Kick-off: UV-C disinfection mobile robot

Clinics, schools and labs that buy from our catalogue want empty rooms disinfected overnight without staff pushing a lamp trolley about. We'll build a robot that drives from room to room, stands still and lights germicidal tubes. Staff set it up on a touch screen. Volume is 300 a year.

**Light and power**
- 180 W of standard 30 W T8 tubes (G13 caps, 25.7 mm diameter, 894 mm long), shining all round.
- 2.5 hours on a charge with the lamps lit; allow 280 W for the whole robot. The battery system is 37 V.
- It charges at our existing dock: 42 V, 4 A, two shoes 118 and 136 mm above the floor, each needing a land at least 50 mm wide.

**Moving**
- At most 500 mm across, 1,700 mm high and 50 kg, so that two people can lift it into a van.
- At least 0.7 m/s on the level; 8 mm door sills; 1:12 ramps.
- Stays upright when tilted 10° in any direction.
- Stops before a stair edge.

**Safety and use**
- Lamps go out when a person comes within 4 m, and at a stop button, both without software.
- No damage from 250 N on the stop button or 100 N sideways at the top.
- A caretaker changes tubes and battery on site with hand tools.
- Plastics near the lamps must survive their light. Indoor use, wiped down daily.

**Money and making**
- Factory cost under €3,500; tooling under €60,000 in all.
- We are a sheet-metal and machining shop with plastics partners. No moulded part may exceed 400 mm across, and two people assemble the robots.

**Design reasoning**

**Where 894 mm tubes can go**

180 W means six tubes. Two tiers of three would stack 1,788 mm of glass before any base or head, over the 1,700 mm limit, so all six stand side by side, 60° apart. Bare tubes round a plain pole would meet the first table top that overhangs the base. I put each in a deep flute of a Ø204 column instead: with its axis at radius 89, the glass reaches 89 + 12.85 = 101.85 mm, just inside the column's 102 mm outline.

The column is a 6063 aluminium extrusion, 951 mm long. One die gives the six bays, the hollow for cables and six screw ports; folded sheet would need seams and a separate frame. Folded aluminium reflectors slide into the bays, each with a ridge behind its tube to throw light past the glass. A tube turns a quarter in its holders and comes out sideways, without tools.

A 100 N push at the very top, 1,540 mm up, puts 100 × (1.54 − 0.426) = 111 N m on the column's foot. Six M6 screws at radius 96 take 2 × 111 / (6 × 0.096) = 385 N at most, of the 11,600 N that class 8.8 holds.

**A tall robot on a small floor**

Two driven wheels on the middle axis let it turn on the spot. Geared motors, at about 100 mm long each, would leave some 120 mm of the 322 mm between the tyres, and the battery is 138 mm wide. So I buy 5.5 inch hub motors, 4 N m rated and 12 N m peak. On Ø140 tyres, 655°/s gives 0.8 m/s.

The sill sets the torque. Two front casters of 31.5 mm radius, at about 68 N each, need about 61 N each to mount 8 mm, or 4.3 N m per motor. A 1:12 ramp asks only 43 × 9.81 / 12 = 35 N from both.

Six wheels on an uneven floor need springing somewhere. Sprung casters would rock the tower: 1 mm at a caster 82 mm off centre moves the head 17 mm. I fix the four casters and spring each drive wheel by itself. Two springs of 1.8 mm wire give 4.2 N/mm and 76 N a side; with the wheel's own weight each tyre carries about 97 N, and the casters share the other 228 N. Travel is 10 mm up, for the sill, and 15 mm down. At a ramp's foot the wheels hang by 138 × 182 / 320 × slope: 6.5 mm at 1:12 and 11 mm at 8°, which covers the foot of steeper loading plates; at an 8° crest they rise as far, 1 mm into the rubber buffers.

Each axle is clamped in a milled aluminium slider on two Ø12 hard-chromed rods. The tyre stands 42 mm outboard and the bush centres 41 mm apart, so even the whole 422 N on one wheel loads a bush with 422 × 42 / 41 / 2 = 216 N, or 1.2 MPa on 12 × 15 mm; such bushes take over 100.

**Plates, posts and a way in for the battery**

The frame is a 4 mm steel base plate, two 3 mm decks and turned or sawn posts. Laser-cut plates suit our shop, need no tooling and take tapped holes wherever a unit sits; a welded frame would need jigs and machining after welding. The battery (37 V, 24 Ah, 888 Wh) lies low on acetal rails and leaves at the rear. A rear post on the centre line would block it, so in the base two pairs of flat-bar posts replace it, the inner pair 160 mm apart. They also hold the battery stop and the rear panel. A folded steel guard over the battery carries the computer and power board.

The lidar looks out through a 29 mm slot between the decks. It sits far forward, so four of the slot's six posts stand in the blind sector behind it and the other two at the edge of its 270° view. The dome above holds the inverter and three ballasts, aired by a fan through grilles in the slot's roof.

**Covers the moulding limit rules out**

Skirt, light ring and dome are about 450 mm across, beyond the 400 mm limit, and large moulds would eat the tooling budget. These, the front shell, slot roof and collar are vacuum formed; the side shells are flat sheet bent hot. The rear panel needs four narrow cups that reach in to its posts, which forming would thin too much, so it is moulded. So is the head shell, 328 mm front to back, for its ribs and bosses. The head is ASA; its shell and chin, the dome, the collar and the white body shells are painted; metal plates above and below the tubes shade what lies behind them.

**Putting the lamps out**

Four presence detectors of 120° and 5 m range look outward, away from the tubes. Their contacts, closed only while powered and clear, lie in series in the feed of the lamp relays, so a broken wire also puts the lamps out. One contact of the stop button drops the lamps at once, the other opens the driver's quick-stop.

Hard braking would lift the rear casters, at an estimated 79 N with the centre of mass about 370 mm up. I limit braking to 2.4 N m a wheel, 69 N, or about 77 N with the rolling drag; that thin margin is to be tested. From 0.8 m/s that takes about 0.2 m with the sensors' delay, and the front drop sensor sees the floor 290 mm ahead of the casters.

**Cables, assembly, service**

Motor leads rise with the slider and arch to a tie on a post, leaving slack for the stroke. The trunk passes both decks in grommets and runs up inside the column. Wheel modules are built on the bench, lifted in from below and screwed down from above; then come skirt, casters, battery guard and electronics, lidar deck, shells, upper deck, column, dome and head. Battery, rear panel and tubes go in last. For a battery change, four panel screws and two stop screws come out from behind while the robot stands, and the leads of panel and battery are unplugged.

**Check against the brief**

- Size: met. 452 mm over the covers, at most 467 mm over casters swivelled outward; 1,540 mm high. The feet must fold within 500 mm.
- Mass: 43 kg by estimate as drawn, which leaves 7 kg for feet and brakes; to be checked once they are designed.
- Tubes: met, six of 30 W facing all round. The dose in a room is to be tested.
- Run time: met, 888 / 280 = 3.2 h with a new battery. One of 20.8 Ah would fall just short once it had lost a tenth of its capacity. Guard and rails leave no room for a larger pack, so the same case holds 24 Ah in denser cells: 37 × 24 × 0.8 / 280 = 2.5 h even with a fifth lost.
- Dock: met, 64 mm contacts at 118 and 136 mm.
- Speed: met, 0.8 m/s.
- Sills and ramps: torque suffices; grip takes a friction of 61 / 97 = 0.63 and is to be tested. If a floor gives less, the springs must press harder. Standing on a ramp without power: missed, for want of brakes.
- 10° tilt: to be tested. By my sums it stays up, but across the slope it leans 3 to 4° further on its springs: 370 × tan 14° = 92 mm, past the casters at 82 mm but within the tyres at 182 mm.
- Stair edge: to be tested; 0.2 m needed of 0.29 m, or 0.25 m at a slanting edge.
- Person within 4 m: to be tested. The detectors reach 5 m, but passive infrared can miss someone who keeps still. Sensing breath would take software, and through a thin wall a sleeper next door would keep the lamps off. So before each round staff search the rooms and lock the way in, and the screen starts no round until they have confirmed both. Whether the buyers take on that duty is still to be asked. Stop button: met, its contact drops the lamp relays directly.
- 250 N on the button: to be tested on the ribbed head.
- 100 N at the top: missed when the robot stands free, because it tips over first. With the base held, column and posts carry it: a tower post's M6 stud bends with 2 × 100 / 6 × 129 / 2 = 2,150 N mm, twist included, or about 220 MPa with its pull, against 375 for drawn bar. But the head stands on four slender spacers. Each joint takes 25 N × 50 mm = 1.25 N m, which would be about 410 MPa on an M4 core of 3.14 mm, and twice that if the push comes at the screen's edge and twists the head. Mild steel yields below that, so they are M5 of class 8.8 steel, at 2 × 410 × (3.14 / 4.02)³ = 390 MPa against 640, in Ø11 bosses; to be tested.
- Tube and battery change: met, tubes by hand, the battery behind six screws.
- Plastics under UV: to be tested; skirt, light ring, window and turret have no paint. Any that fails needs a coating or another plastic.
- Daily wiping: not shown. Alcohol can craze the acrylic window and PC light ring, so the cleaner has to be settled and tried on both.
- Cost and tooling: not costed, nor are the hours two people need for 300 a year; all three must be worked out before release. Formed covers, laser-cut plates and bought hub motors serve them.

Two dangers remain. Standing free, the robot tips well before 100 N: a forward push at the head lifts the rear casters at about 79 × 0.37 / 1.43 = 20 N and topples it at about 30 N. A wider base or ballast would cost width or mass. So whenever it stands, and before anyone comes within reach, feet must fold out to 1.2 × 100 × 1.54 / 422 = 0.44 m from its axis all round, with a fifth in hand for its lean and estimated mass; their drive, their weight and their room at the dock have to be worked out. And hub motors have no holding brake: without power the shorted windings let it creep down a 1:12 ramp at an estimated 0.1 m/s, so it must park, charge and light its lamps on level floor. Each drive wheel needs a spring-applied brake of over 35 × 0.07 / 2 = 1.2 N m that doesn't lift the rear casters as it closes; its place at the hub motor, and its release for wheeling the robot by hand, have to be worked out.

The model that follows has neither feet nor brakes yet. I won't release it without them.

design.py (build123d, millimetres) builds the pieces and their assembly, and ends with product, the parts list, where each made piece names the folder of its shop programs. Its other words: bodies: what moves as one, the first standing still; joins: how the copies of a body hold; joints: a tree, each at 0 in the pose drawn; stops: copies that meet at the end of a range; rolls: how it runs on the floor; springs: their two ends; cables: drawn only; order: each copy with the way it comes from, and how far; show: about six seconds of the product at work; along: threaded on before the wire is fixed; in_place: wound, tied or threaded where it sits; yearly: how many are made in a year; spec: the ratings, loads, sizes and flows of such a product; drives: what moves each axis. Part 1 of 3:

FILE: design.py
"""UV-C disinfection robot: a round two-wheel base, a fluted column with six 30 W tubes, and a head with a touch screen."""

import math
from functools import cache

from build123d import *

# The robot faces -y and its left side is +x. Angles count from +x, bearings from the front.

ADD, CUT = Mode.ADD, Mode.SUBTRACT


def sin(angle):
    return math.sin(math.radians(angle))


def cos(angle):
    return math.cos(math.radians(angle))


def tan(angle):
    return math.tan(math.radians(angle))


def around(radius, angles):
    return [(radius * cos(a), radius * sin(a)) for a in angles]


def corners(x, y, centre=(0, 0)):
    return [(centre[0] + i * x, centre[1] + j * y) for i in (1, -1) for j in (1, -1)]


# Screw holes: clearance, pitch and tap drill by thread size
CLEAR = {3: 3.4, 4: 4.5, 5: 5.5, 6: 6.6, 10: 10.5}
PITCH = {3: 0.5, 4: 0.7, 5: 0.8, 6: 1}
CORE = {d: d - p for d, p in PITCH.items()}
LEAD_IN = 0.5
SPARE_DRILL = 3.5  # pitches of drilled hole under a blind thread
INSERT_D, INSERT_LENGTH, INSERT_HOLE = 5, 8, 10  # M4 heat-set insert, drawn at the size of its hole, without the knurl that melts in
CLINCH_D, CLINCH_H, TALL_CLINCH_H = 4.2, 8, 10

# Frame
PLATE_Z, PLATE_T, PLATE_R = 88, 4, 218
PLATE_TOP = PLATE_Z + PLATE_T
DECK_T, LIDAR_DECK_Z, UPPER_DECK_Z, UPPER_DECK_R = 3, 251, 289, 202
LIDAR_DECK_TOP, UPPER_DECK_TOP = LIDAR_DECK_Z + DECK_T, UPPER_DECK_Z + DECK_T
DECK_FRONT = -211
FOOT_Z, FOOT_T, FOOT_R = 421, 5, 150
FOOT_TOP = FOOT_Z + FOOT_T
LAMP_ANGLES, RIB_ANGLES = range(30, 360, 60), range(0, 360, 60)
POSTS = around(112, LAMP_ANGLES)
REAR_POST = POSTS[1]
BATTERY_GATE, PANEL_GATE = (86, 92), (104, 169)  # in the base two pairs of posts stand for the rear one: battery and boards pass between them
GATE_POSTS = [(s * x, y) for x, y in (BATTERY_GATE, PANEL_GATE) for s in (1, -1)]
BASE_POSTS = [place for place in POSTS if place != REAR_POST]
POST_AF, POST_STUD, POST_THREAD = 12, 12, 14
BASE_POST, SLOT_POST, TOWER_POST = LIDAR_DECK_Z - PLATE_TOP, UPPER_DECK_Z - LIDAR_DECK_TOP, FOOT_Z - UPPER_DECK_TOP
GATE_BAR, GATE_INSET, GATE_THREAD = (12, 30), 29, 12
GATE_PINS = [(0, 11), (0, -8)]  # two dowels clock each gate post in the base plate; unevenly spaced, they let it stand one way only
GATE_DOWELS = [(x + dx, y + dy) for x, y in GATE_POSTS for dx, dy in GATE_PINS]
GATE_THREADS = (GATE_INSET, BASE_POST - GATE_INSET)
TRUNK, GROMMET_HOLE, GROMMET_WALL, GROMMET_BARB = (0, 60), 44, 3, 0.8
GROMMET_D = GROMMET_HOLE + 2 * GROMMET_WALL
COLUMN_CABLE_HOLE, EARTH_AT = 70, (26, -45)
TERMINAL_T, TERMINAL_BARREL, TERMINAL_REACH, LOCK_WASHER_T = 0.8, (3.5, 8), 3, 0.5

# Drive wheels: 5.5 inch hub motors
WHEEL_X, WHEEL_R, WHEEL_W, RIM_R = 182, 70, 42, 56
AXLE_D, AXLE_FLAT, AXLE_END, AXLE_BORE = 15, 6, -58, 8
STATOR_TEETH, STATOR_R, STATOR_W, MAGNETS = 27, 43.5, 20, 30
COVER_SCREWS = around(52.5, RIB_ANGLES)

# Wheel modules, each sprung by itself
GUIDE_X, GUIDE_Y, GUIDE_W = 140, 42, 28
BUMP, DROOP = 10, 15  # at the foot of an 8 degree ramp the wheels hang 11 below the casters
ROD_D, ROD_PLAY, ROD_SEAT, ROD_THREAD = 12, 0.1, 6, 12  # 0.07 of the play is left over the chrome
BLOCK_Z, BLOCK_T, BLOCK_HALF, BLOCK_GAP, BLOCK_CORNER = 32, 12, 74, 59, 4
BLOCK_SCREWS, BLOCK_DOWELS, BLOCK_THREAD = [(5, 66.5), (5, -66.5)], [(-8, 66.5), (-8, -66.5)], 14
DOWEL_D, DOWEL_LENGTH, DOWEL_HOLE, DOWEL_GRIP, DOWEL_SEAT = 4, 12, 8, 0.02, 4.2
WASHER_T, CAP_RELIEF = 2, (54, 4)
SLIDER_HALF, SLIDER_ABOVE = 56, 47
SLIDER_BELOW = WHEEL_R - DROOP - WASHER_T - BLOCK_Z - BLOCK_T
BUSH_D, BUSH_LENGTH, BUSH_GRIP = 14, 15, 0.05  # ISO 3547 wrapped bush: its bore is 12 once it is pressed into 14 H7
CAP_HALF, CAP_W, CAP_T, CAP_GAP, CAP_SCREWS, CAP_THREAD = 25, 26, 8, 0.5, [(0, 16), (0, -16)], 13  # clamps with 8 kN, which holds 50 N m
SPRING_WIRE, SPRING_D, SPRING_COILS, SPRING_FITTED, SPRING_FREE = 1.8, 19, 10, 40, 58  # 2.1 N/mm, 38 N as fitted and 6 N at full droop: the tyres carry nearly half the weight
SLIDER_TOP = WHEEL_R + SLIDER_ABOVE
BRIDGE_Z, BRIDGE_HALF, BRIDGE_W = SLIDER_TOP + SPRING_FITTED, 53, 22
ROD_Z = BLOCK_Z + BLOCK_T - ROD_SEAT
ROD_LENGTH = BRIDGE_Z + ROD_SEAT - ROD_Z

# 2.5 inch stem casters
CASTERS, CASTER_R, CASTER_W, TRAIL = corners(82, 160), 31.5, 30, 22
STEM_TOP, STEM_SOCKET = PLATE_Z + 20, (5, 6)

# Skirt and lower shell
BODY_R, WALL, SEAM, ROOT_FILLET = 225, 3, 0.5, 1
SKIRT_Z, SKIRT_FOOT_R, SKIRT_EDGE, SKIRT_LOW, SKIRT_HIGH = 65, 222, 5, 96, 110
STEP_BEARING, STEP_HALF = 68, 20
SKIRT_SCREWS, SPACER_STUD, BUFFER_STUD = corners(165, 100), 6, 18
CASTER_HOLE, ACCESS_HOLE = 62, 10
WELL_X, WELL_HALF, WELL_CORNER = (96, 207), 77, (8, 22)
SHELL_TOP, SEAM_BEARING, PANEL_BEARING, SEAM_ANGLE = 256, 55, 147, 0.1
SHELL_H = SHELL_TOP - SKIRT_LOW
FLUTE_W, FLUTE_TOP, FLUTE_CORNER, STRIP_ANGLE, STRIP_TOP = 22, 228, 5, 10, 233
FACET_Z, FACET_LEAN = 184, 8
WINDOW_HALF, WINDOW_TOP, WINDOW_APEX, WINDOW_CORNER, WINDOW_CHIN = 58.5, 61.5, -5.5, 4, 42
WINDOW_PLAY, WINDOW_LIP, WINDOW_LIP_T = 0.2, 2, 2
LUG_R, LUG_W, LUG_DEPTH, LUG_Z, LUG_GAP, LUG_PIN_HOLE, LUG_SPACER_D = 205, 16, 25, 112, 1, 10, 7.1
LUG_H, LUG_FACE = LIDAR_DECK_Z - LUG_GAP - LUG_Z, math.sqrt((BODY_R - WALL) ** 2 - (LUG_W / 2) ** 2) - LUG_R
LUG_BEARINGS = (45, -45, 64, 141, -64, -141)  # front, left and right shell, two each
LUGS = around(LUG_R, [b - 90 for b in LUG_BEARINGS])

# Rear panel
FIELD_Y, FIELD_W, FIELD_Z, FIELD_CORNER, FIELD_DRAFT = 216, 80, (106, 238), 6, 5
CONTACT_Z, CONTACT_L, CONTACT_W, CONTACT_T, CONTACT_SCREW, CONTACT_THREAD = (118, 136), 64, 10, 10, 22, 6
CONTACT_SLOT = (15, 8)
SWITCH_AT, SWITCH_HOLE, SOCKET_AT, BUSHING_D = (-19, 166), (22, 28), (19, 166), 16
SWITCH_TABS, SWITCH_DEPTH = (11, 10), 27
CUP_D, CUP_Y, CUP_DRAFT, CUP_HOLE = 10, PANEL_GATE[1] + GATE_BAR[1] / 2 + WALL, 2, 5.5  # the wide holes take up the play of posts and deck
FAN_Z, FAN_SCREW, VENT_W, VENT_PITCH, VENT_LENGTHS = 212, 16, 3, 6, (24, 34, 36, 34, 24)

# Lidar slot, light ring, dome and collar
LINER_T, LINER_R, LINER_SCREWS = 2, 221.5, around(185, range(45, 360, 90))
POST_HOLE = 16
LIDAR_Y, LIDAR_D, LIDAR_Z, LIDAR_TOP, LIDAR_SCREWS = -152, 60, 218, 282, around(22, (90, 210, 330))
CAMERA_Y, CAMERA_SCREW = -195.5, 22.5
BRACKET_T, BRACKET_GAP, BRACKET_HALF, BRACKET_W, BRACKET_NOSE, BRACKET_HOLE = 3, 36, 60, 56, 54, 14
BRACKET_SCREWS = corners(52, 16)
RING_Z, RING_H, RING_R, RING_FOOT_R, RING_BORE, RING_EDGE = 285, 22.5, 226, 225, 186, 3
RING_SCREWS = around(194, range(15, 360, 60))
ROOF_Z, ROOF_R, ROOF_DRAFT, ROOF_BRIM_R, ROOF_LEAD_HOLE = RING_Z + LINER_T, 209, 4, 225.5, 6
AIR_INLET, *AIR_OUTLETS = around(152, (180, 60, 300))  # the dome breathes through the roof of the lidar slot
AIR_HOLE, GRILLE_W, GRILLE_PITCH, GRILLE_LENGTHS = 57, 4.5, 7.5, (32, 46, 54, 56, 54, 46, 32)
DOME_FAN, DOME_FAN_T, DOME_FAN_SCREW = 60, 15, 25
ROOF_H, RIM_GAP = RING_H - LINER_T, 0.2
DOME_Z, DOME_TOP, DOME_TOP_R, DOME_ARC, DOME_EDGE, DOME_BORE = RING_Z + RING_H + LINER_T + RIM_GAP, FOOT_TOP + WALL, 164, 256, 5, 126
DOME_SCREWS = around(140, RIB_ANGLES)
COLLAR_H, COLLAR_TOP_R, COLLAR_WALL, COLLAR_EDGE, COLLAR_BORE = 22, 134, 2.3, 5, 125
COVER_Z, COVER_T, COVER_R, COVER_GAP = DOME_TOP + COLLAR_H, 1.5, 130, 1.5
COVER_SCREWS_AT = around(121, range(45, 360, 90))  # 19 clear of the column, for the driver

# Column and lamps: T8 tubes with G13 caps
COLUMN_R, COLUMN_WALL, COLUMN_TOP = 102, 2.2, 1377
COLUMN_LENGTH = COLUMN_TOP - FOOT_TOP
BAY_X, BAY_R, BAY_LIP_X, BAY_MOUTH = 91, 31, 95.5, 58
PORT_R, PORT_BOSS, PORT_SLIT, PORT_THREAD = 96, 11, 2.5, 18
PORTS, PORT_SLOT = around(PORT_R, RIB_ANGLES), 8  # radial slots in both plates take up the scatter of the extrusion
REFLECTOR_T, REFLECTOR_BEND, REFLECTOR_RIDGE, REFLECTOR_VALLEY, REFLECTOR_EDGE, REFLECTOR_PLAY = 0.5, 1, 20, 35, 98, 0.1
LAMP_R, TUBE_D, TUBE_LENGTH, TUBE_CAP, PIN_D, PIN_PITCH, PIN_LENGTH = 89, 25.7, 893.4, 12, 2.4, 12.7, 7
LAMPS = around(LAMP_R, LAMP_ANGLES)
HOLDER_D, LOWER_HOLDER, UPPER_HOLDER, NIPPLE, HOLDER_SCREW_Z = 26, 46, 10, 12, 34.5
PEG_D, PEG_LENGTH, PEG_X, PEG_HOLE = 3, 3, -10, 3.2  # clocks each holder in its plate
PEGS = around(LAMP_R + PEG_X, LAMP_ANGLES)
TUBE_Z = FOOT_TOP + LOWER_HOLDER
TOP_PLATE_T, TOP_PLATE_R = 4, 144
TOP_PLATE_TOP = COLUMN_TOP + TOP_PLATE_T

# Head; heights count from its lower rim
HEAD_Z, HEAD_R, HEAD_EAVE, HEAD_H, HEAD_TOP_R, DRAFT = 1361, 150, 112, 135, 122, 1
EAVE_R = HEAD_R - HEAD_EAVE * tan(DRAFT)
SCREEN_Y, SCREEN_Z, SCREEN_LEAN = -146, 81.5, 25
GLASS_W, GLASS_H, GLASS_T, GLASS_CORNER, PANEL_W, PANEL_H, SCREEN_PLAY = 191, 106, 1.5, 6, 165, 96, 0.3
HOOD_Z, HOOD_HALF, HOOD_CORNER, HOOD_EDGE = TOP_PLATE_TOP - HEAD_Z, (108, 103), (12, 6), 4.5
HOOD_BLEND, BLEND_SINK = ((HOOD_Z, 30), (108, 30), (115, 28), (130, 6)), 0.1  # heights and radii of the blend between hood and drum
CHIN_H, CHIN_EDGE, CHIN_BORE, CHIN_HALF, CHIN_SCREWS = 7, 5, 118, 116, around(132, (245, 295))
POD_W, POD_FRONT, POD_DEPTH, POD_EDGE, POD_NOSE, LENS_D = 36, -178, 36, 2, 7, 8
LENS_AT, POD_DETECTOR_AT, POD_EYE, POD_EYE_MOUTH = (-8.5, 8), (5.5, 11.2), 12.2, 14.5  # camera and detector look level, away from the robot's own tubes
USB_AT, USB_SLOT, MIC_AT, MIC_D = (77, -60.5), (9, 3.5), (68, -60.5), 2
DETECTOR_Z, DETECTOR_D, DETECTOR_LENGTH, DETECTOR_TIP, DETECTOR_ANGLES = 62, 12, 16, 4.5, (0, 90, 180)
HEAD_POSTS, HEAD_POST, HEAD_INSERT_D, BOSS_D = around(110, (30, 150, 210, 330)), 100, 6.4, 11  # M5: a push at the screen's edge would bend M4
STOP_AT, RIB_GAP, RIB_T, RIB_DEPTHS = (0, 72), 17, 2, (11, 20)  # the front rib ends above the bosses' faces
SPEAKER_AT, SPEAKER_HOLE = (0, 122), 5
TURRET_D, TURRET_H, TURRET_DRAFT, TURRET_GLASS, TURRET_GLASS_T = 64, 44, 0.6, 60, 2
TURRET_PILOT, TURRET_BOSS, TURRET_BOSS_H, TAPPING_HOLE = 20, 6.5, 12, 2.2
TURRET_SCREWS, TURRET_CAMERA_SCREWS = around(20, (45, 225)), around(20, (135, 315))

# Battery and electrics
BATTERY, BATTERY_JACK = (138, 200, 72), (-50, 54)
STRAP, STRAP_T, STRAP_AT = (90, 30, 20), 1.5, (12, 44)
RAIL_W, RAIL_L, RAIL_H, RAIL_FLOOR, RAIL_LEDGE, RAIL_SCREWS = 25, 240, 15, 7, 19.3, [(-15, 95), (-15, -95)]
RAIL_Y, RAIL_FLARE = 25, (3.5, 14)
RAIL_SINK, RAIL_SINK_D = 3, 15  # the screw heads lie below the ledge, clear of the battery
BATTERY_PLAY = 0.8  # each side
BATTERY_Z, RAIL_X = PLATE_TOP + RAIL_FLOOR, BATTERY[0] / 2 + BATTERY_PLAY + RAIL_W - RAIL_LEDGE
GUARD_T, GUARD_PLAY, GUARD_ARM, GUARD_FOOT, GUARD_LIP, GUARD_LIP_H = 2, 0.5, 84, 94, 100, 28
GUARD_X, GUARD_Y, GUARD_SCREWS = RAIL_X + GUARD_PLAY, BATTERY[1] / 2, corners(87, 28)
GUARD_LINER, GUARD_LINER_Z = (140, RAIL_L, 1.5), BATTERY_Z + BATTERY[2]
LINER_LEAD, LINER_RISE, LINER_BEND = 30, 6, 15
LINER_PAD, LINER_PAD_FITTED, LINER_PADS = (10, 180, 6), 4, [(40, 10), (-40, 10)]  # the foam takes up 2 either way
GUARD_H, GUARD_REAR, GUARD_FLANGE_H = RAIL_FLOOR + BATTERY[2] + GUARD_LINER[2] + LINER_PAD_FITTED, 150, 18
PAD, PAD_CORNER = (100, 20, 10), 3  # squeezed to 7
BATTERY_STOP, BATTERY_STOP_SLOT = (188, 20, 4), 6.5
SHELF_Z = PLATE_TOP + GUARD_H + CLINCH_H
BOARD_T, BOARD_CORNER, BOARD_HOLE = 1.6, 3, 3.2
POWER_BOARD, POWER_BOARD_AT, POWER_BOARD_HOLES = (140, 140), (0, 76), corners(65, 65) + [(0, -10)]
POWER_PLUGS = {"battery": (-50, 61), "switch": (-14, 59), "contacts": (-60, 43), "socket": (-60, 31), "lamps": (0, 6), "drives": (42, 6), "converter": (63, 26),
               "brake": (-62, -15), "release": (-62, 4), "head": (-47, -64), "ring": (-31, -64), "computer": (-16, -64),
               "right drop": (-2, -64), "front drop": (8, -64), "left drop": (18, -64), "rear drop": (28, -64), "fan": (52, 35), "dome fan": (-45, -52)}
PLUG_PEG_HOLE, PLUG_PEGS = 3, [(POWER_PLUGS["switch"][0] + 3, POWER_PLUGS["switch"][1] + s * 6.17) for s in (1, -1)]  # Mega-Fit header
HEAD_BOARD, HEAD_BOARD_AT, HEAD_BOARD_HOLES = (36, 68), (120, 0), corners(13.5, 29.5)
HEAD_PLUGS = {"trunk": (-12, -2), "stop": (-12, 15), "screen": (-12, -17), "front": (12, -18), "left": (12, -6), "right": (12, 6), "rear": (12, 18)}
HEAD_BOARD_Z = COLUMN_TOP + TALL_CLINCH_H
BRAKE_BOARD, BRAKE_BOARD_AT, BRAKE_BOARD_HOLES, BRAKE_BOARD_Z = (76, 60), (-116, -106), corners(33, 25), PLATE_Z + TALL_CLINCH_H
BRAKE_PLUGS = {"right motor": (0, 21), "left motor": (0, -21), "coils": (25, -14)}
COMPUTER_AT, COMPUTER, COMPUTER_SCREW = (0, -48), (116, 88, 34), (64, 34)
DRIVER_AT, DRIVER, DRIVER_SCREW = (0, -158), (108, 70, 32), (60, 24)
CONVERTER_AT, CONVERTER, CONVERTER_SCREW = (112, -107), (60, 54, 26), (0, 33)
INVERTER_AT, INVERTER, INVERTER_SCREW = (0, -22), (146, 90, 52), (79, 16)
BALLAST_R, BALLAST_ANGLES, BALLAST, BALLAST_SCREW = 155, (0, 120, 240), (150, 40, 28), (81, 0)
EAR_T, JACK, JACK_H = 3, (13, 10), 4
# Sockets of the cased units, from the middle of each unit's underside
COMPUTER_JACKS = {"lidar": (-18, -44, 18), "camera": (-40, -44, 18), "driver": (40, -44, 18), "supply": (58, -20, 18), "display": (58, 18, 18), "board": (-58, 20, 18)}
DRIVER_JACKS = {"left": (54, 0, 24), "right": (-54, 0, 24), "supply": (28, 23, 32), "left phases": (-28, 23, 32), "right phases": (-44, 23, 32), "bus": (40, -20, 32)}
CONVERTER_JACKS = {"in": (22, 10, 26), "out": (-22, 10, 26)}
INVERTER_JACKS = {"in": (10, 45, 28), "earth": (45, -25, 52), 0: (73, 0, 14), 120: (-45, 45, 14), 240: (-50, -45, 14)}
BALLAST_LEADS = (34, 12)  # to the lower and the upper holder
BALLAST_JACKS = {"in": (0, 20, 14), **{s * x: (s * x, 0, 28) for x in BALLAST_LEADS for s in (1, -1)}}
DROP_R, DROP_BEARINGS, DROP_SCREW, DROP_BODY, DROP_FLANGE = 184, (0, 48, -48, 180), 18, (26, 12, 33), 2.5
DROP_EYE, DROP_DIP = 28.5, 14  # the eyes hang under the skirt, which no ray within 15 degrees of the beam meets; the beam finds the floor 429 from the axis, 290 ahead of the casters
DROP_HOLE = (32, 22)
DROP_LEADS, DROP_LEAD_HOLE, DROP_LEAD_Z = [(32, -200), (166, -86), (-166, -86), (120, 95)], 11, 78
PHASE_LEAD_D, SENSOR_LEAD_D, TIE_Z, TIE_W = 4, 3.5, 166, 4.8
TIED_X = POST_AF / 2 / cos(30) + PHASE_LEAD_D / 2  # from a post's axis to the two leads beside it

BRACKET_SCREWS_AT = [(x, y + LIDAR_Y) for x, y in BRACKET_SCREWS]
POWER_BOARD_SCREWS, HEAD_BOARD_SCREWS, BRAKE_BOARD_SCREWS = ([(at[0] + x, at[1] + y) for x, y in holes] for at, holes in (
    (POWER_BOARD_AT, POWER_BOARD_HOLES), (HEAD_BOARD_AT, HEAD_BOARD_HOLES), (BRAKE_BOARD_AT, BRAKE_BOARD_HOLES)))
COMPUTER_SCREWS, DOME_FAN_SCREWS = corners(*COMPUTER_SCREW, COMPUTER_AT), corners(DOME_FAN_SCREW, DOME_FAN_SCREW, AIR_INLET)
SHELF_SCREWS = POWER_BOARD_SCREWS + COMPUTER_SCREWS
DRIVER_SCREWS, CONVERTER_SCREWS = corners(*DRIVER_SCREW, DRIVER_AT), corners(*CONVERTER_SCREW, CONVERTER_AT)[:2]
INVERTER_SCREWS = corners(*INVERTER_SCREW, INVERTER_AT)
BALLAST_SCREWS = [(BALLAST_R * cos(a) - s * BALLAST_SCREW[0] * sin(a), BALLAST_R * sin(a) + s * BALLAST_SCREW[0] * cos(a)) for a in BALLAST_ANGLES for s in (1, -1)]
DROP_SCREWS = [(DROP_R * sin(b) + s * DROP_SCREW * cos(b), s * DROP_SCREW * sin(b) - DROP_R * cos(b)) for b in DROP_BEARINGS for s in (1, -1)]
RAIL_SCREWS_AT = [(s * (RAIL_X + x), RAIL_Y + s * y) for s in (1, -1) for x, y in RAIL_SCREWS]
BATTERY_STOP_SCREWS = [(s * BATTERY_GATE[0], 0) for s in (1, -1)]
PANEL_SCREWS = [(s * PANEL_GATE[0], PLATE_TOP + z) for s in (1, -1) for z in GATE_THREADS]
MODULE_SCREWS, MODULE_DOWELS = ([(s * (GUIDE_X + x), s * y) for s in (1, -1) for x, y in places] for places in (BLOCK_SCREWS, BLOCK_DOWELS))
RODS = [(0, GUIDE_Y), (0, -GUIDE_Y)]

# Tapped holes of the plates, by thread size
BASE_PLATE_TAPS = {4: GUARD_SCREWS + DRIVER_SCREWS + CONVERTER_SCREWS + SKIRT_SCREWS + RAIL_SCREWS_AT, 3: DROP_SCREWS}
LIDAR_DECK_TAPS = {3: BRACKET_SCREWS_AT + LINER_SCREWS, 4: LUGS}
UPPER_DECK_TAPS = {3: INVERTER_SCREWS + BALLAST_SCREWS + RING_SCREWS + DOME_FAN_SCREWS}
FOOT_PLATE_TAPS = {4: DOME_SCREWS + [EARTH_AT], 3: COVER_SCREWS_AT}
TOP_PLATE_TAPS = {4: [EARTH_AT], 3: CHIN_SCREWS}

FACET = Plane((0, -BODY_R, FACET_Z - SKIRT_LOW), (1, 0, 0), (0, -cos(FACET_LEAN), sin(FACET_LEAN)))
FIELD = Plane((0, FIELD_Y, -SKIRT_LOW), (-1, 0, 0), (0, 1, 0))
SCREEN = Plane((0, SCREEN_Y, SCREEN_Z), (1, 0, 0), (0, -cos(SCREEN_LEAN), sin(SCREEN_LEAN)))
LENS, POD_DETECTOR = (Plane((x, POD_FRONT + (HOOD_Z - z) * tan(DRAFT), z), (1, 0, 0), (0, -cos(DRAFT), -sin(DRAFT))) for x, z in (LENS_AT, POD_DETECTOR_AT))


# Features that many pieces share

def rod(d, z0, z1, mode=ADD):
    with Locations((0, 0, z0)):
        Cylinder(d / 2, z1 - z0, align=(Align.CENTER, Align.CENTER, Align.MIN), mode=mode)


def slab(xs, ys, zs, mode=ADD):
    with Locations((sum(xs) / 2, sum(ys) / 2, sum(zs) / 2)):
        Box(abs(xs[1] - xs[0]), abs(ys[1] - ys[0]), abs(zs[1] - zs[0]), mode=mode)


def circles(d, places, mode=CUT):
    with Locations(*places):
        Circle(d / 2, mode=mode)


def tapped_circles(taps):
    for d, places in taps.items():
        circles(d, places)


def profile(*points):
    """A closed outline in the XZ plane; a third number rounds that corner."""
    with BuildSketch() as sketch:
        Polygon(*[p[:2] for p in points], align=None)
        for x, z, r in (p for p in points if len(p) == 3):
            fillet(sketch.vertices().sort_by_distance((x, z, 0))[0], r)
    return Plane.XZ * sketch.sketch


def rounded(width, height, corner, plane=Plane.XY):
    with BuildSketch(plane) as sketch:
        RectangleRounded(width, height, corner)
    return sketch.sketch


def hexagon(across, z=0):
    with BuildSketch(Plane.XY.offset(z)) as sketch:
        RegularPolygon(across / 2, 6, major_radius=False)
    return sketch.sketch


def tapped_depth(d, thread):
    return thread + SPARE_DRILL * PITCH[d]


@cache
def blind_hole(d, depth, core=None, core_depth=0):
    """The room of a hole that goes down from z = 0 and ends in the drill's point; a thread has its tap drill under it."""
    r, low = (core or d) / 2, core_depth or depth
    step = [(d / 2, -depth)] if core else []
    with BuildPart() as part:
        revolve(profile((0, 0), (d / 2, 0), *step, *[(r, -depth)] * bool(core), (r, -low), (0, -low - r / tan(59))), Axis.Z)
    return part.part


def blind_thread(d, thread):
    return blind_hole(d, thread, CORE[d], tapped_depth(d, thread))


def bore_with_lead_in(d, depth, both_ends=False):
    """The room of a fitting bore that goes down from z = 0."""
    end = [(d / 2, LEAD_IN - depth), (d / 2 + LEAD_IN, -depth)] if both_ends else [(d / 2, -depth)]
    with BuildPart() as part:
        revolve(profile((0, 0), (d / 2 + LEAD_IN, 0), (d / 2, -LEAD_IN), *end, (0, -depth)), Axis.Z)
    return part.part


def cut_at(tool, places, z, up=True):
    """Cuts a hole's room at each place of a face that looks up or down."""
    with Locations(*[Location((x, y, z), (0 if up else 180, 0, 0)) for x, y in places]):
        add(tool, mode=CUT)


# Frame

def make_base_plate():
    with BuildPart() as part:
        with BuildSketch():
            Circle(PLATE_R)
            for s in (1, -1):
                with Locations((s * (WHEEL_X + 25), 0)):
                    RectangleRounded(100, 2 * WHEEL_R + 10, 4, mode=CUT)
                with Locations((s * (GUIDE_X + 4), 0)):
                    RectangleRounded(GUIDE_W + 16, 2 * BLOCK_GAP, 4, mode=CUT)
                with Locations((s * (GUIDE_X - 24), 0)):
                    RectangleRounded(44, 36, 8, mode=CUT)  # way of the motor cable
            circles(CLEAR[6], BASE_POSTS + GATE_POSTS + MODULE_SCREWS)
            circles(DOWEL_SEAT, MODULE_DOWELS + GATE_DOWELS)
            circles(CLINCH_D, BRAKE_BOARD_SCREWS)
            circles(CLEAR[10], CASTERS)
            circles(LUG_SPACER_D, LUGS)
            circles(DROP_LEAD_HOLE, DROP_LEADS)
            tapped_circles(BASE_PLATE_TAPS)
        extrude(amount=PLATE_T)
    return part.part


def make_lidar_deck():
    with BuildPart() as part:
        with BuildSketch():
            Circle(PLATE_R)
            with Locations((0, DECK_FRONT - 20)):
                Rectangle(2 * PLATE_R, 40, mode=CUT)
            circles(CLEAR[6], POSTS + GATE_POSTS)
            circles(LIDAR_D + 2, [(0, LIDAR_Y)])
            circles(GROMMET_HOLE, [TRUNK])
            tapped_circles(LIDAR_DECK_TAPS)
        extrude(amount=DECK_T)
    return part.part


def make_upper_deck():
    with BuildPart() as part:
        with BuildSketch():
            Circle(UPPER_DECK_R)
            circles(CLEAR[6], POSTS)
            circles(GROMMET_HOLE, [TRUNK])
            circles(AIR_HOLE, [AIR_INLET, *AIR_OUTLETS])
            tapped_circles(UPPER_DECK_TAPS)
        extrude(amount=DECK_T)
    return part.part


def post(length, stud):
    """A hexagon post, tapped M6 at the top, with a stud or a second thread at its foot."""
    with BuildPart() as part:
        extrude(hexagon(POST_AF), length)
        cut_at(blind_thread(6, POST_THREAD), [(0, 0)], length)
        if stud:
            rod(6, -POST_STUD, 0)
            chamfer(part.edges().sort_by(Axis.Z)[0], 0.8)
        else:
            cut_at(blind_thread(6, POST_THREAD), [(0, 0)], 0, up=False)
    return part.part


def make_base_post():
    return post(BASE_POST, stud=False)


def make_gate_post():
    """A flat bar, tapped M6 at both ends, with two dowel holes in its foot and two M4 threads in its rear face for the battery stop or the rear panel."""
    with BuildPart() as part:
        with BuildSketch():
            Rectangle(*GATE_BAR)
        extrude(amount=BASE_POST)
        cut_at(blind_thread(6, POST_THREAD), [(0, 0)], BASE_POST)
        cut_at(blind_thread(6, POST_THREAD), [(0, 0)], 0, up=False)
        cut_at(blind_hole(DOWEL_D - DOWEL_GRIP, DOWEL_HOLE), GATE_PINS, 0, up=False)
        with Locations(*[Location((0, GATE_BAR[1] / 2, z), (-90, 0, 0)) for z in GATE_THREADS]):
            add(blind_thread(4, GATE_THREAD), mode=CUT)
    return part.part


def make_slot_post():
    return post(SLOT_POST, stud=True)


def make_tower_post():
    return post(TOWER_POST, stud=True)


def make_battery_guard():
    """Two legs with feet, a lip in front, and a flanged top that keeps the battery down and carries computer and power board. It is open at the rear."""
    t, h = GUARD_T, GUARD_H
    x, y = GUARD_X, GUARD_Y
    with BuildPart() as part:
        extrude(profile((0, h), (x, h, t), (x, 0, 2 * t), (GUARD_FOOT, 0), (GUARD_FOOT, t), (x + t, t, t), (x + t, h + t, 2 * t), (0, h + t)), GUARD_ARM / 2, both=True)
        flange = profile((0, h), (x, h, t), (x, h - GUARD_FLANGE_H), (x + t, h - GUARD_FLANGE_H), (x + t, h + t, 2 * t), (0, h + t))
        extrude(flange, GUARD_REAR, dir=(0, 1, 0))
        mirror(about=Plane.YZ)
        lip = profile((0, h), (y, h, t), (y, h - GUARD_LIP_H), (y + t, h - GUARD_LIP_H), (y + t, h + t, 2 * t), (0, h + t))
        extrude(lip.rotate(Axis.Z, -90), GUARD_LIP / 2, both=True)
        extrude(rounded(2 * (x - t), 2 * (y - t), 3, Plane.XY.offset(h)), t)
        with Locations(*GUARD_SCREWS):
            rod(CLEAR[4], 0, t, CUT)
        with Locations(*SHELF_SCREWS):
            rod(CLINCH_D, h, h + t, CUT)
    return part.part


def make_guard_liner():
    """A slick, insulating sheet that two foam strips under the guard's top press onto the battery. Its rear end is bent up as a lead-in."""
    width, length, t = GUARD_LINER
    knee = length / 2 - LINER_LEAD
    with BuildPart() as part:
        with BuildSketch(Plane.YZ):
            with BuildLine():
                FilletPolyline((-length / 2, t / 2), (knee, t / 2), (knee + LINER_LEAD * cos(LINER_RISE), t / 2 + LINER_LEAD * sin(LINER_RISE)), radius=LINER_BEND + t / 2)
            trace(line_width=t)
        extrude(amount=width / 2, both=True)
    return part.part


def pad(size):
    with BuildPart() as part:
        extrude(rounded(*size[:2], PAD_CORNER), size[2])
    return part.part


def make_battery_pad():
    return pad(PAD)


def make_liner_pad():
    return pad(LINER_PAD)


def rail_flank():
    """The line along which a rail guides the battery; it flares at both ends."""
    x, y, (out, back) = RAIL_LEDGE - RAIL_W, RAIL_L / 2, RAIL_FLARE
    return [(x + out, -y), (x, back - y), (x, y - back), (x + out, y)]


def make_battery_rail():
    """Lifts the battery over the skirt's rim and guides it in from the rear; its outer face is at x = 0."""
    with BuildPart() as part:
        slab((-RAIL_W, 0), (-RAIL_L / 2, RAIL_L / 2), (0, RAIL_H))
        with BuildSketch(Plane.XY.offset(RAIL_FLOOR)):
            Polygon(*rail_flank(), (-RAIL_W, RAIL_L / 2), (-RAIL_W, -RAIL_L / 2), align=None)
        extrude(amount=RAIL_H, mode=CUT)
        with Locations(*[(x, y, RAIL_FLOOR) for x, y in RAIL_SCREWS]):
            CounterSinkHole(CLEAR[4] / 2, RAIL_SINK_D / 2, RAIL_FLOOR, 90)  # ISO 10642 M4
    return part.part


def make_battery_stop():
    """A bar across two gate posts. As its screws go home, its pad presses the battery against the guard's lip."""
    with BuildPart() as part:
        with BuildSketch():
            RectangleRounded(*BATTERY_STOP[:2], 4)
            with Locations(*BATTERY_STOP_SCREWS):
                SlotOverall(BATTERY_STOP_SLOT, CLEAR[4], mode=CUT)
        extrude(amount=BATTERY_STOP[2])
    return part.part


def make_sensor_bracket():
    """A hat section that hangs the lidar under its deck; the nose carries the depth camera."""
    t, x, h = BRACKET_T, BRACKET_GAP, LIDAR_DECK_Z - LIDAR_Z
    with BuildPart() as part:
        extrude(profile((0, 0), (x, 0, t), (x, h, 2 * t), (BRACKET_HALF, h), (BRACKET_HALF, h - t), (x + t, h - t, t), (x + t, -t, 2 * t), (0, -t)), BRACKET_W / 2, both=True)
        mirror(about=Plane.YZ)
        extrude(rounded(2 * (x - t), BRACKET_NOSE, 5, Plane((0, -BRACKET_NOSE / 2, -t))), t)
        rod(BRACKET_HOLE, -t, 0, CUT)
        with Locations(*LIDAR_SCREWS, *[(s * CAMERA_SCREW, CAMERA_Y - LIDAR_Y) for s in (1, -1)]):
            rod(CLEAR[3], -t, 0, CUT)
        with Locations(*BRACKET_SCREWS):
            rod(CLEAR[3], h - t, h, CUT)
    return part.part


# Wheel modules

def make_lower_block():
    """A cradle under the base plate, in whose floor the two guide rods stand."""
    height = PLATE_Z - BLOCK_Z
    with BuildPart() as part:
        extrude(rounded(GUIDE_W, 2 * BLOCK_HALF, BLOCK_CORNER), height)
        slab((-GUIDE_W, GUIDE_W), (-BLOCK_GAP, BLOCK_GAP), (BLOCK_T, height), CUT)
        slab((-GUIDE_W, GUIDE_W), (-CAP_RELIEF[0] / 2, CAP_RELIEF[0] / 2), (BLOCK_T - CAP_RELIEF[1], height), CUT)  # room for the axle cap at full droop
        cut_at(bore_with_lead_in(ROD_D, ROD_SEAT), RODS, BLOCK_T)
        with Locations(*[Location((x, y, 0), (180, 0, 0)) for x, y in RODS]):
            CounterSinkHole(CLEAR[5] / 2, 5.6, BLOCK_T, 90)  # ISO 10642 M5
        cut_at(blind_thread(6, BLOCK_THREAD), BLOCK_SCREWS, height)
        cut_at(blind_hole(DOWEL_D - DOWEL_GRIP, DOWEL_HOLE, DOWEL_D - 0.2, DOWEL_HOLE + 2), BLOCK_DOWELS, height)
    return part.part


def make_upper_block():
    with BuildPart() as part:
        extrude(rounded(BRIDGE_W, 2 * BRIDGE_HALF, BLOCK_CORNER), BLOCK_T)
        cut_at(bore_with_lead_in(ROD_D, ROD_SEAT), RODS, 0, up=False)
        with Locations(*RODS):
            rod(CLEAR[5], 0, BLOCK_T, CUT)
        rod(6, 0, BLOCK_T, CUT)
    return part.part


def make_slider():
    """Runs on the rods in four bushes. The axle's flat stands proud of the recess, so that the cap squeezes it."""
    recess = CAP_GAP - AXLE_FLAT
    with BuildPart() as part:
        extrude(rounded(GUIDE_W, 2 * SLIDER_HALF, BLOCK_CORNER, Plane.XY.offset(-SLIDER_BELOW)), SLIDER_BELOW + SLIDER_ABOVE)
        cut_at(bore_with_lead_in(BUSH_D, SLIDER_BELOW + SLIDER_ABOVE, both_ends=True), RODS, SLIDER_ABOVE)
        with Locations(Location((GUIDE_W / 2, 0, 0), (0, 90, 0))):
            add(bore_with_lead_in(AXLE_D, GUIDE_W), mode=CUT)
        slab((-GUIDE_W, GUIDE_W), (-CAP_HALF - 1, CAP_HALF + 1), (-SLIDER_BELOW, recess), CUT)
        cut_at(blind_thread(5, CAP_THREAD), CAP_SCREWS, recess, up=False)
    return part.part


def make_axle_cap():
    with BuildPart() as part:
        extrude(rounded(CAP_W, 2 * CAP_HALF, 3), CAP_T)
        with Locations(*[Location((x, y, 0), (180, 0, 0)) for x, y in CAP_SCREWS]):
            CounterSinkHole(CLEAR[5] / 2, 5.6, CAP_T, 90)  # ISO 10642 M5
    return part.part


def make_guide_rod():
    with BuildPart() as part:
        rod(ROD_D - ROD_PLAY, 0, ROD_LENGTH)
        chamfer(part.edges().filter_by(GeomType.CIRCLE), LEAD_IN)
        cut_at(blind_thread(5, ROD_THREAD), [(0, 0)], ROD_LENGTH)
        cut_at(blind_thread(5, ROD_THREAD), [(0, 0)], 0, up=False)
    return part.part


def sleeve(outside, bore, length):
    with BuildPart() as part:
        rod(outside, 0, length)
        rod(bore, 0, length, CUT)
    return part.part


def make_spring():
    return sleeve(SPRING_D, SPRING_D - 2 * SPRING_WIRE, SPRING_FITTED)


# Covers of the base. The shells count their heights from the skirt's rear rim.

def at_bearing(bearing, radius=BODY_R):
    """The upright plane that touches the body at a bearing; its normal points outward."""
    return Plane((radius * sin(bearing), -radius * cos(bearing), 0), (cos(bearing), sin(bearing), 0), (sin(bearing), -cos(bearing), 0))


def sector(inner, outer, z0, z1, first, last):
    with BuildPart() as part:
        revolve(profile((inner, z0), (outer, z0), (outer, z1), (inner, z1)).rotate(Axis.Z, first - 90), Axis.Z, last - first)
    return part.part


@cache
def skirt_rim(low):
    """All that lies under the skirt's rim, which steps up toward the front; low is the height of its rear part."""
    high = low + SKIRT_HIGH - SKIRT_LOW
    with BuildPart() as part:
        rod(2 * BODY_R + 40, low - 60, low)
        add(sector(BODY_R - 20, BODY_R + 10, low, high, 7 - STEP_BEARING, STEP_BEARING - 7))
        for s in (1, -1):
            with BuildSketch(at_bearing(s * STEP_BEARING)):
                Polygon(*[(s * STEP_HALF, low), (-s * STEP_HALF, high), (-s * 2 * STEP_HALF, high), (-s * 2 * STEP_HALF, low)][::s], align=None)
            extrude(amount=12, both=True)
    return part.part


def skirt_body(wall, top=SKIRT_HIGH - SKIRT_Z):
    slope = (BODY_R - SKIRT_FOOT_R) / (SKIRT_HIGH - SKIRT_Z)
    with BuildPart() as part:
        revolve(profile((0, wall), (SKIRT_FOOT_R - wall + slope * wall, wall, SKIRT_EDGE - wall), (SKIRT_FOOT_R - wall + slope * top, top), (0, top)), Axis.Z)
    return part.part


def skirt_openings():
    with BuildSketch() as sketch:
        with Locations((sum(WELL_X) / 2, 0)):
            Rectangle(WELL_X[1] - WELL_X[0], 2 * WELL_HALF)
        fillet(sketch.vertices().group_by(Axis.X)[0], WELL_CORNER[0])
        fillet(sketch.vertices().group_by(Axis.X)[-1], WELL_CORNER[1])
        mirror(about=Plane.YZ)
        circles(CASTER_HOLE, CASTERS, ADD)
        with Locations(*[Rot(0, 0, b) * Pos(0, -DROP_R) for b in DROP_BEARINGS]):
            RectangleRounded(*DROP_HOLE, 6)
        circles(ACCESS_HOLE, LUGS, ADD)
        circles(CLEAR[4], SKIRT_SCREWS, ADD)
    return sketch.sketch


def make_skirt():
    with BuildPart() as part:
        add(skirt_body(0))
        add(skirt_body(WALL), mode=CUT)
        add(skirt_rim(SKIRT_LOW - SKIRT_Z), mode=Mode.INTERSECT)
        extrude(skirt_openings(), WALL + 1, mode=CUT)
    return part.part


def seam_flute(bearing):
    """The notch on both sides of a seam, which shows the strip behind it."""
    with BuildSketch(at_bearing(bearing)) as sketch:
        RectangleRounded(FLUTE_W, 2 * (FLUTE_TOP - SKIRT_LOW), FLUTE_CORNER)
    return sketch.sketch


def window_outline(grow=0.0):
    with BuildSketch() as sketch:
        Polygon((0, WINDOW_APEX), (WINDOW_HALF, WINDOW_TOP), (-WINDOW_HALF, WINDOW_TOP), align=None)
        fillet(sketch.vertices().group_by(Axis.Y)[-1], WINDOW_CORNER)
        fillet(sketch.vertices().group_by(Axis.Y)[0], WINDOW_CHIN)
        if grow:
            offset(amount=grow)
    return sketch.sketch


def front_body(wall, z0, z1):
    """The drum with the flat that leans back over the window."""
    with BuildPart() as part:
        rod(2 * (BODY_R - wall), z0, z1)
        split(bisect_by=FACET.offset(-wall), keep=Keep.BOTTOM)
    return part.part


def make_front_shell():
    low, edge = SKIRT_HIGH - SKIRT_LOW + SEAM, SEAM_BEARING - SEAM_ANGLE
    with BuildPart() as part:
        add(front_body(0, low, SHELL_H))
        add(front_body(WALL, low, SHELL_H), mode=CUT)
        add(sector(BODY_R - 30, BODY_R + 10, 0, SHELL_H + 10, -edge, edge), mode=Mode.INTERSECT)
        for s in (1, -1):
            extrude(seam_flute(s * SEAM_BEARING), 10, both=True, mode=CUT)
        extrude(FACET * window_outline(), 6, both=True, mode=CUT)
    return part.part


def make_window():
    """Infrared-clear acrylic, flush with the flat; its lip is bonded behind the shell."""
    with BuildPart() as part:
        extrude(window_outline(-WINDOW_PLAY), WALL, dir=(0, 0, -1))
        extrude(Pos(0, 0, -WALL) * window_outline(WINDOW_LIP), WINDOW_LIP_T, dir=(0, 0, -1))
    return part.part


def make_left_shell():
    with BuildPart() as part:
        add(sector(BODY_R - WALL, BODY_R, 0, SHELL_H, SEAM_BEARING + SEAM_ANGLE, PANEL_BEARING - SEAM_ANGLE))
        add(skirt_rim(SEAM), mode=CUT)
        extrude(seam_flute(SEAM_BEARING), 10, both=True, mode=CUT)
    return part.part


def make_right_shell():
    with BuildPart() as part:
        add(mirror(make_left_shell(), Plane.YZ, mode=Mode.PRIVATE))
    return part.part


def make_seam_strip():
    return sector(BODY_R - 2 * WALL, BODY_R - WALL, SKIRT_HIGH - SKIRT_LOW + SEAM, STRIP_TOP - SKIRT_LOW, -STRIP_ANGLE / 2, STRIP_ANGLE / 2)


def make_shell_lug():
    """A rib bonded up the inside of a shell. Its foot is screwed onto a spacer, above the skirt's rim; a screw in the lidar deck pins its top."""
    with BuildPart() as part:
        slab((LUG_FACE - LUG_DEPTH, LUG_FACE), (-LUG_W / 2, LUG_W / 2), (0, LUG_H))
        cut_at(blind_hole(INSERT_D, INSERT_HOLE), [(0, 0)], 0, up=False)
        cut_at(blind_hole(CLEAR[4], LUG_PIN_HOLE), [(0, 0)], LUG_H)
        cut_at(bore_with_lead_in(CLEAR[4], LUG_PIN_HOLE), [(0, 0)], LUG_H)
    return part.part


def rear_body(wall):
    """The drum with the sunk field for contacts, switch, socket and fan, and four cups that reach the gate posts."""
    with BuildPart() as part:
        rod(2 * (BODY_R - wall), -40, SHELL_H + 40)
        floor = Plane(FIELD.from_local_coords((0, sum(FIELD_Z) / 2, -wall)), FIELD.x_dir, FIELD.z_dir)
        extrude(rounded(FIELD_W + 2 * wall, FIELD_Z[1] - FIELD_Z[0] + 2 * wall, FIELD_CORNER + wall, floor), 15, taper=-FIELD_DRAFT, mode=CUT)
        fillet(part.faces().filter_by(Axis.Y)[0].edges(), ROOT_FILLET + wall)
        r, depth = CUP_D / 2 + wall, 30
        cup = revolve(profile((0, -wall), (r, -wall, ROOT_FILLET + wall / 2), (r + depth * tan(CUP_DRAFT), depth - wall), (0, depth - wall)), Axis.Z, mode=Mode.PRIVATE)
        with Locations(*[FIELD.location * Pos(x, z, CUP_Y - FIELD_Y) for x, z in PANEL_SCREWS]):
            add(cup, mode=CUT)
    return part.part


CONTACT_SCREWS = [(s * CONTACT_SCREW, z) for z in CONTACT_Z for s in (1, -1)]
FAN_SCREWS = corners(FAN_SCREW, FAN_SCREW, (0, FAN_Z))


def make_rear_panel():
    with BuildPart() as part:
        add(rear_body(0))
        add(rear_body(WALL), mode=CUT)
        add(sector(BODY_R - 30, BODY_R + 10, SEAM, SHELL_H, PANEL_BEARING + SEAM_ANGLE, 360 - PANEL_BEARING - SEAM_ANGLE), mode=Mode.INTERSECT)
        with BuildSketch(FIELD):
            circles(CLEAR[3], CONTACT_SCREWS + FAN_SCREWS, ADD)
            circles(BUSHING_D + 0.2, [SOCKET_AT], ADD)  # GX16 socket
            with Locations(*[(TERMINAL_REACH - 0.5, z) for z in CONTACT_Z]):
                SlotOverall(*CONTACT_SLOT)  # the lead's terminal bears on the brass itself
            with Locations(SWITCH_AT):
                RectangleRounded(SWITCH_HOLE[0] + 0.2, SWITCH_HOLE[1] + 0.2, 0.5)  # KCD4 rocker switch
            for k, length in enumerate(VENT_LENGTHS):
                with Locations((0, FAN_Z + (k - 2) * VENT_PITCH)):
                    SlotOverall(length, VENT_W)
        extrude(amount=-WALL, mode=CUT)
        with BuildSketch(FIELD.offset(CUP_Y - FIELD_Y)):
            circles(CUP_HOLE, PANEL_SCREWS, ADD)
        extrude(amount=-WALL, mode=CUT)
    return part.part


def make_charging_contact():
    with BuildPart() as part:
        with BuildSketch():
            SlotOverall(CONTACT_L, CONTACT_W)
        extrude(amount=CONTACT_T)
        chamfer(part.edges().group_by(Axis.Z)[-1], 1)
        cut_at(blind_thread(3, CONTACT_THREAD), [(k * CONTACT_SCREW, 0) for k in (-1, 0, 1)], 0, up=False)
    return part.part

def make_slot_floor():
    with BuildPart() as part:
        with BuildSketch():
            Circle(LINER_R)
            with Locations((0, DECK_FRONT - 20 - SEAM)):
                Rectangle(2 * LINER_R, 40, mode=CUT)
            circles(POST_HOLE, POSTS + GATE_POSTS)
            circles(LIDAR_D + 1, [(0, LIDAR_Y)])
            with Locations((0, LIDAR_Y + LIDAR_D / 2 + 3)):
                Rectangle(10, 10, mode=CUT)
            circles(GROMMET_D + 2, [TRUNK])
            for d, places in LIDAR_DECK_TAPS.items():
                circles(CLEAR[d], places)
        extrude(amount=LINER_T)
    return part.part


def ring_body(wall, top=RING_H):
    slope = (RING_R - RING_FOOT_R) / RING_H
    with BuildPart() as part:
        revolve(profile((0, wall), (RING_FOOT_R - wall + slope * wall, wall, RING_EDGE - wall), (RING_FOOT_R - wall + slope * top, top), (0, top)), Axis.Z)
    return part.part


def make_light_ring():
    with BuildPart() as part:
        add(ring_body(0, RING_H - RIM_GAP))
        add(ring_body(LINER_T), mode=CUT)
        rod(2 * RING_BORE, 0, LINER_T, CUT)
        with Locations(*RING_SCREWS):
            rod(CLEAR[3], 0, LINER_T, CUT)
    return part.part


def roof_body(wall, brim=ROOF_BRIM_R, top=ROOF_H + LINER_T):
    """A dish with a brim; with a wall, the room above it."""
    knee = ROOF_R - wall + ROOF_H * tan(ROOF_DRAFT)
    with BuildPart() as part:
        revolve(profile((0, wall), (ROOF_R - wall, wall, 4 - wall), (knee, ROOF_H + wall, 2 + wall), (brim, ROOF_H + wall), (brim, top), (0, top)), Axis.Z)
    return part.part


def roof_grilles():
    with BuildSketch() as sketch:
        for place in (AIR_INLET, *AIR_OUTLETS):
            for k, length in enumerate(GRILLE_LENGTHS):
                with Locations((place[0], place[1] + (k - len(GRILLE_LENGTHS) // 2) * GRILLE_PITCH)):
                    SlotOverall(length, GRILLE_W)
    return sketch.sketch


def make_slot_roof():
    """Blacks out the lidar slot from above and carries the LED strip on its wall; its brim lies between ring and dome."""
    with BuildPart() as part:
        add(roof_body(0))
        add(roof_body(LINER_T, ROOF_BRIM_R + 5, ROOF_H + 10), mode=CUT)
        with BuildSketch():
            circles(POST_HOLE, POSTS, ADD)
            circles(GROMMET_D + 2, [TRUNK], ADD)
            circles(CLEAR[3], UPPER_DECK_TAPS[3], ADD)
            add(roof_grilles())
        extrude(amount=LINER_T, mode=CUT)
        with Locations(Location((0, ROOF_R, ROOF_H / 2 + 1), (90, 0, 0))):
            rod(ROOF_LEAD_HOLE, -5, 5, CUT)
    return part.part


def cap_body(foot_r, top_r, height, edge, wall, below=0):
    """A cap whose side is an arc of the dome's radius and whose top is flat."""
    chord = Vector(top_r - foot_r, height)
    centre = Vector(foot_r, 0) + chord / 2 + Vector(-chord.Y, chord.X).normalized() * math.sqrt(DOME_ARC**2 - chord.length**2 / 4)
    with BuildPart() as part:
        with BuildSketch(Plane.XZ) as sketch:
            with Locations(centre):
                Circle(DOME_ARC - wall)
            with Locations((0, -below)):
                Rectangle(foot_r + 50, height - wall + below, align=Align.MIN, mode=Mode.INTERSECT)
            fillet(sketch.vertices().group_by(Axis.Y)[-1].sort_by(Axis.X)[-1], edge - wall)
        revolve(axis=Axis.Z)
    return part.part


DOME = (RING_R, DOME_TOP_R, DOME_TOP - DOME_Z, DOME_EDGE)
COLLAR = (DOME_TOP_R, COLLAR_TOP_R, COLLAR_H, COLLAR_EDGE)


def make_dome():
    with BuildPart() as part:
        add(cap_body(*DOME, 0))
        add(cap_body(*DOME, WALL), mode=CUT)
        with BuildSketch(Plane.XY.offset(DOME_TOP - DOME_Z)):
            Circle(DOME_BORE)
            circles(CLEAR[4], DOME_SCREWS, ADD)
        extrude(amount=-WALL, mode=CUT)
    return part.part


def make_collar():
    with BuildPart() as part:
        add(cap_body(*COLLAR, 0))
        add(cap_body(*COLLAR, COLLAR_WALL), mode=CUT)
        rod(2 * COLLAR_BORE, 0, COLLAR_H, CUT)
    return part.part


# Column

def column_holes():
    """In both plates: the cable hole, a slot for each column screw, and the holes for each holder's nipple and peg."""
    Circle(COLUMN_CABLE_HOLE / 2, mode=CUT)
    with PolarLocations(PORT_R, len(PORTS)):
        SlotOverall(PORT_SLOT, CLEAR[6], mode=CUT)
    circles(CLEAR[10], LAMPS)
    circles(PEG_HOLE, PEGS)


def make_foot_plate():
    with BuildPart() as part:
        with BuildSketch():
            Circle(FOOT_R)
            column_holes()
            circles(CLEAR[6], POSTS)
            tapped_circles(FOOT_PLATE_TAPS)
        extrude(amount=FOOT_T)
    return part.part


def make_foot_cover():
    """Clamps the collar and shades the inside from the lamps; a tongue reaches into each bay and follows its reflector."""
    line = [(BAY_X + x, y) for x, y in reflector_line()]
    with BuildSketch() as tongue:
        Polygon((COVER_R, line[0][1]), (COVER_R, line[-1][1]), *line[::-1], align=None)
        offset(amount=-COVER_GAP - REFLECTOR_T / 2)
        Rectangle(2 * (COLUMN_R + 5), BAY_MOUTH - 2 * COVER_GAP, mode=Mode.INTERSECT)
    with BuildPart() as part:
        with BuildSketch():
            Circle(COVER_R)
            Circle(COLUMN_R + COVER_GAP, mode=CUT)
            with PolarLocations(0, 6, LAMP_ANGLES[0]):
                add(tongue.sketch)
            circles(HOLDER_D + 1, LAMPS)
            circles(CLEAR[3], COVER_SCREWS_AT)
        extrude(amount=COVER_T)
    return part.part


def column_section():
    """Six bays with lips for the reflectors, six ribs with a screw port each, and one hollow for the cables."""
    with BuildSketch() as bay:
        with Locations((BAY_X, 0)):
            Circle(BAY_R)
        Rectangle(2 * BAY_LIP_X, 4 * BAY_R, mode=Mode.INTERSECT)
        with Locations((COLUMN_R, 0)):
            Rectangle(20, BAY_MOUTH)
    with BuildSketch() as hollow:
        Circle(COLUMN_R - COLUMN_WALL)
        circles(2 * (BAY_R + COLUMN_WALL), around(BAY_X, LAMP_ANGLES))
        circles(PORT_BOSS, PORTS)
        fillet(hollow.vertices().filter_by(lambda v: Vector(v).length > COLUMN_R - COLUMN_WALL - 0.01), 1)
    with BuildSketch() as sketch:
        Circle(COLUMN_R)
        with PolarLocations(0, 6, LAMP_ANGLES[0]):
            add(bay.sketch, mode=CUT)
        add(hollow.sketch, mode=CUT)
        circles(CORE[6], PORTS)
        with PolarLocations(PORT_R - PORT_BOSS / 2, 6):
            Rectangle(PORT_BOSS, PORT_SLIT, mode=CUT)
    return sketch.sketch


def make_column():
    with BuildPart() as part:
        extrude(column_section(), COLUMN_LENGTH)
        with Locations(*PORTS):
            rod(6, 0, PORT_THREAD, CUT)
            rod(6, COLUMN_LENGTH - PORT_THREAD, COLUMN_LENGTH, CUT)
    return part.part


REFLECTOR_LENGTH = COLUMN_LENGTH - 0.4


def reflector_line():
    """The middle of the sheet, about the bay's centre: edge, valley, ridge, valley, edge. Edges and valleys lie on the bay's wall."""
    r = BAY_R - REFLECTOR_PLAY - REFLECTOR_T / 2
    half = around(r, (180 - REFLECTOR_VALLEY, 180 - REFLECTOR_EDGE))
    return [*[(x, -y) for x, y in half[::-1]], (-REFLECTOR_RIDGE, 0), *half]


def make_reflector():
    """Folded to a W, whose ridge behind the tube sends the light past it and out of the bay."""
    with BuildPart() as part:
        with BuildSketch():
            with BuildLine():
                FilletPolyline(*reflector_line(), radius=REFLECTOR_BEND + REFLECTOR_T / 2)
            trace(line_width=REFLECTOR_T)
        extrude(amount=REFLECTOR_LENGTH, dir=(0, 0, 1))
    return part.part


def make_top_plate():
    with BuildPart() as part:
        with BuildSketch():
            Circle(TOP_PLATE_R)
            column_holes()
            circles(CLEAR[5], HEAD_POSTS)
            circles(CLINCH_D, HEAD_BOARD_SCREWS)
            with Locations(SPEAKER_AT):
                circles(SPEAKER_HOLE, [(0, 0), *around(10, RIB_ANGLES)])
            tapped_circles(TOP_PLATE_TAPS)
        extrude(amount=TOP_PLATE_T)
    return part.part


# Head

def hood_section(z, wall=0.0):
    """The outline of the screen hood at a height."""
    share = (z - HOOD_Z) / (HEAD_H - HOOD_Z)
    half, corner = (low + share * (high - low) - wall for low, high in (HOOD_HALF, HOOD_CORNER))
    front = SCREEN_Y + (z - SCREEN_Z) * tan(SCREEN_LEAN) + wall / cos(SCREEN_LEAN)
    return rounded(2 * half, -front, corner, Plane((0, front / 2, z)))


def blend_section(z, radius, wall):
    """What fills the corner between the hood's left side and the drum at a height."""
    r = min(HEAD_R - z * tan(DRAFT), EAVE_R + (z - HEAD_EAVE) * (HEAD_TOP_R - EAVE_R) / (HEAD_H - HEAD_EAVE))
    x = hood_section(z).bounding_box().max.X + radius
    centre, reach = Vector(x, -math.sqrt((r + radius) ** 2 - x**2)), radius + wall + 2 * WALL
    with BuildSketch(Plane.XY.offset(z)) as sketch:
        Polygon(centre, centre - centre.normalized() * reach, centre - Vector(reach, 0) - centre.normalized() * reach / 3, centre - Vector(reach, 0), align=None)
        circles(2 * (radius + wall + BLEND_SINK), [centre])
    return sketch.sketch


def head_body(wall):
    """The drum with its chamfered top, the hood and the nose over the camera pod; with a wall, the room inside."""
    top = HEAD_H - wall
    nose, front, half = HOOD_Z + POD_NOSE - wall, POD_FRONT + wall, POD_W / 2 - wall
    with BuildPart() as hood:
        loft([hood_section(HOOD_Z, wall), hood_section(top, wall)], ruled=True)
        fillet(hood.edges().group_by(Axis.Z)[-1], HOOD_EDGE - wall)
    with BuildPart() as part:
        revolve(profile((0, 0), (HEAD_R - wall, 0), (EAVE_R - wall, HEAD_EAVE - 0.45 * wall, 8 - wall), (HEAD_TOP_R - 0.37 * wall, top, 8 - wall), (0, top)), Axis.Z)
        split(bisect_by=SCREEN.offset(-wall), keep=Keep.BOTTOM)
        add(hood.part)
        blend = loft([blend_section(z, radius, wall) for z, radius in HOOD_BLEND if z < HEAD_EAVE or not wall], ruled=True)
        mirror(blend, Plane.YZ)
        extrude(rounded(2 * half, 20, 4.5 - wall, Plane((0, front + 10, HOOD_Z))), nose - HOOD_Z, taper=5)
    return part.part


def hood_notch():
    """Where the chin comes in under the hood."""
    half = CHIN_HALF + 0.3
    with BuildPart() as part:
        extrude(profile((-half, HOOD_Z), (-half - HOOD_Z * tan(DRAFT), 0), (half + HOOD_Z * tan(DRAFT), 0), (half, HOOD_Z)), 200, dir=(0, -1, 0))
    return part.part
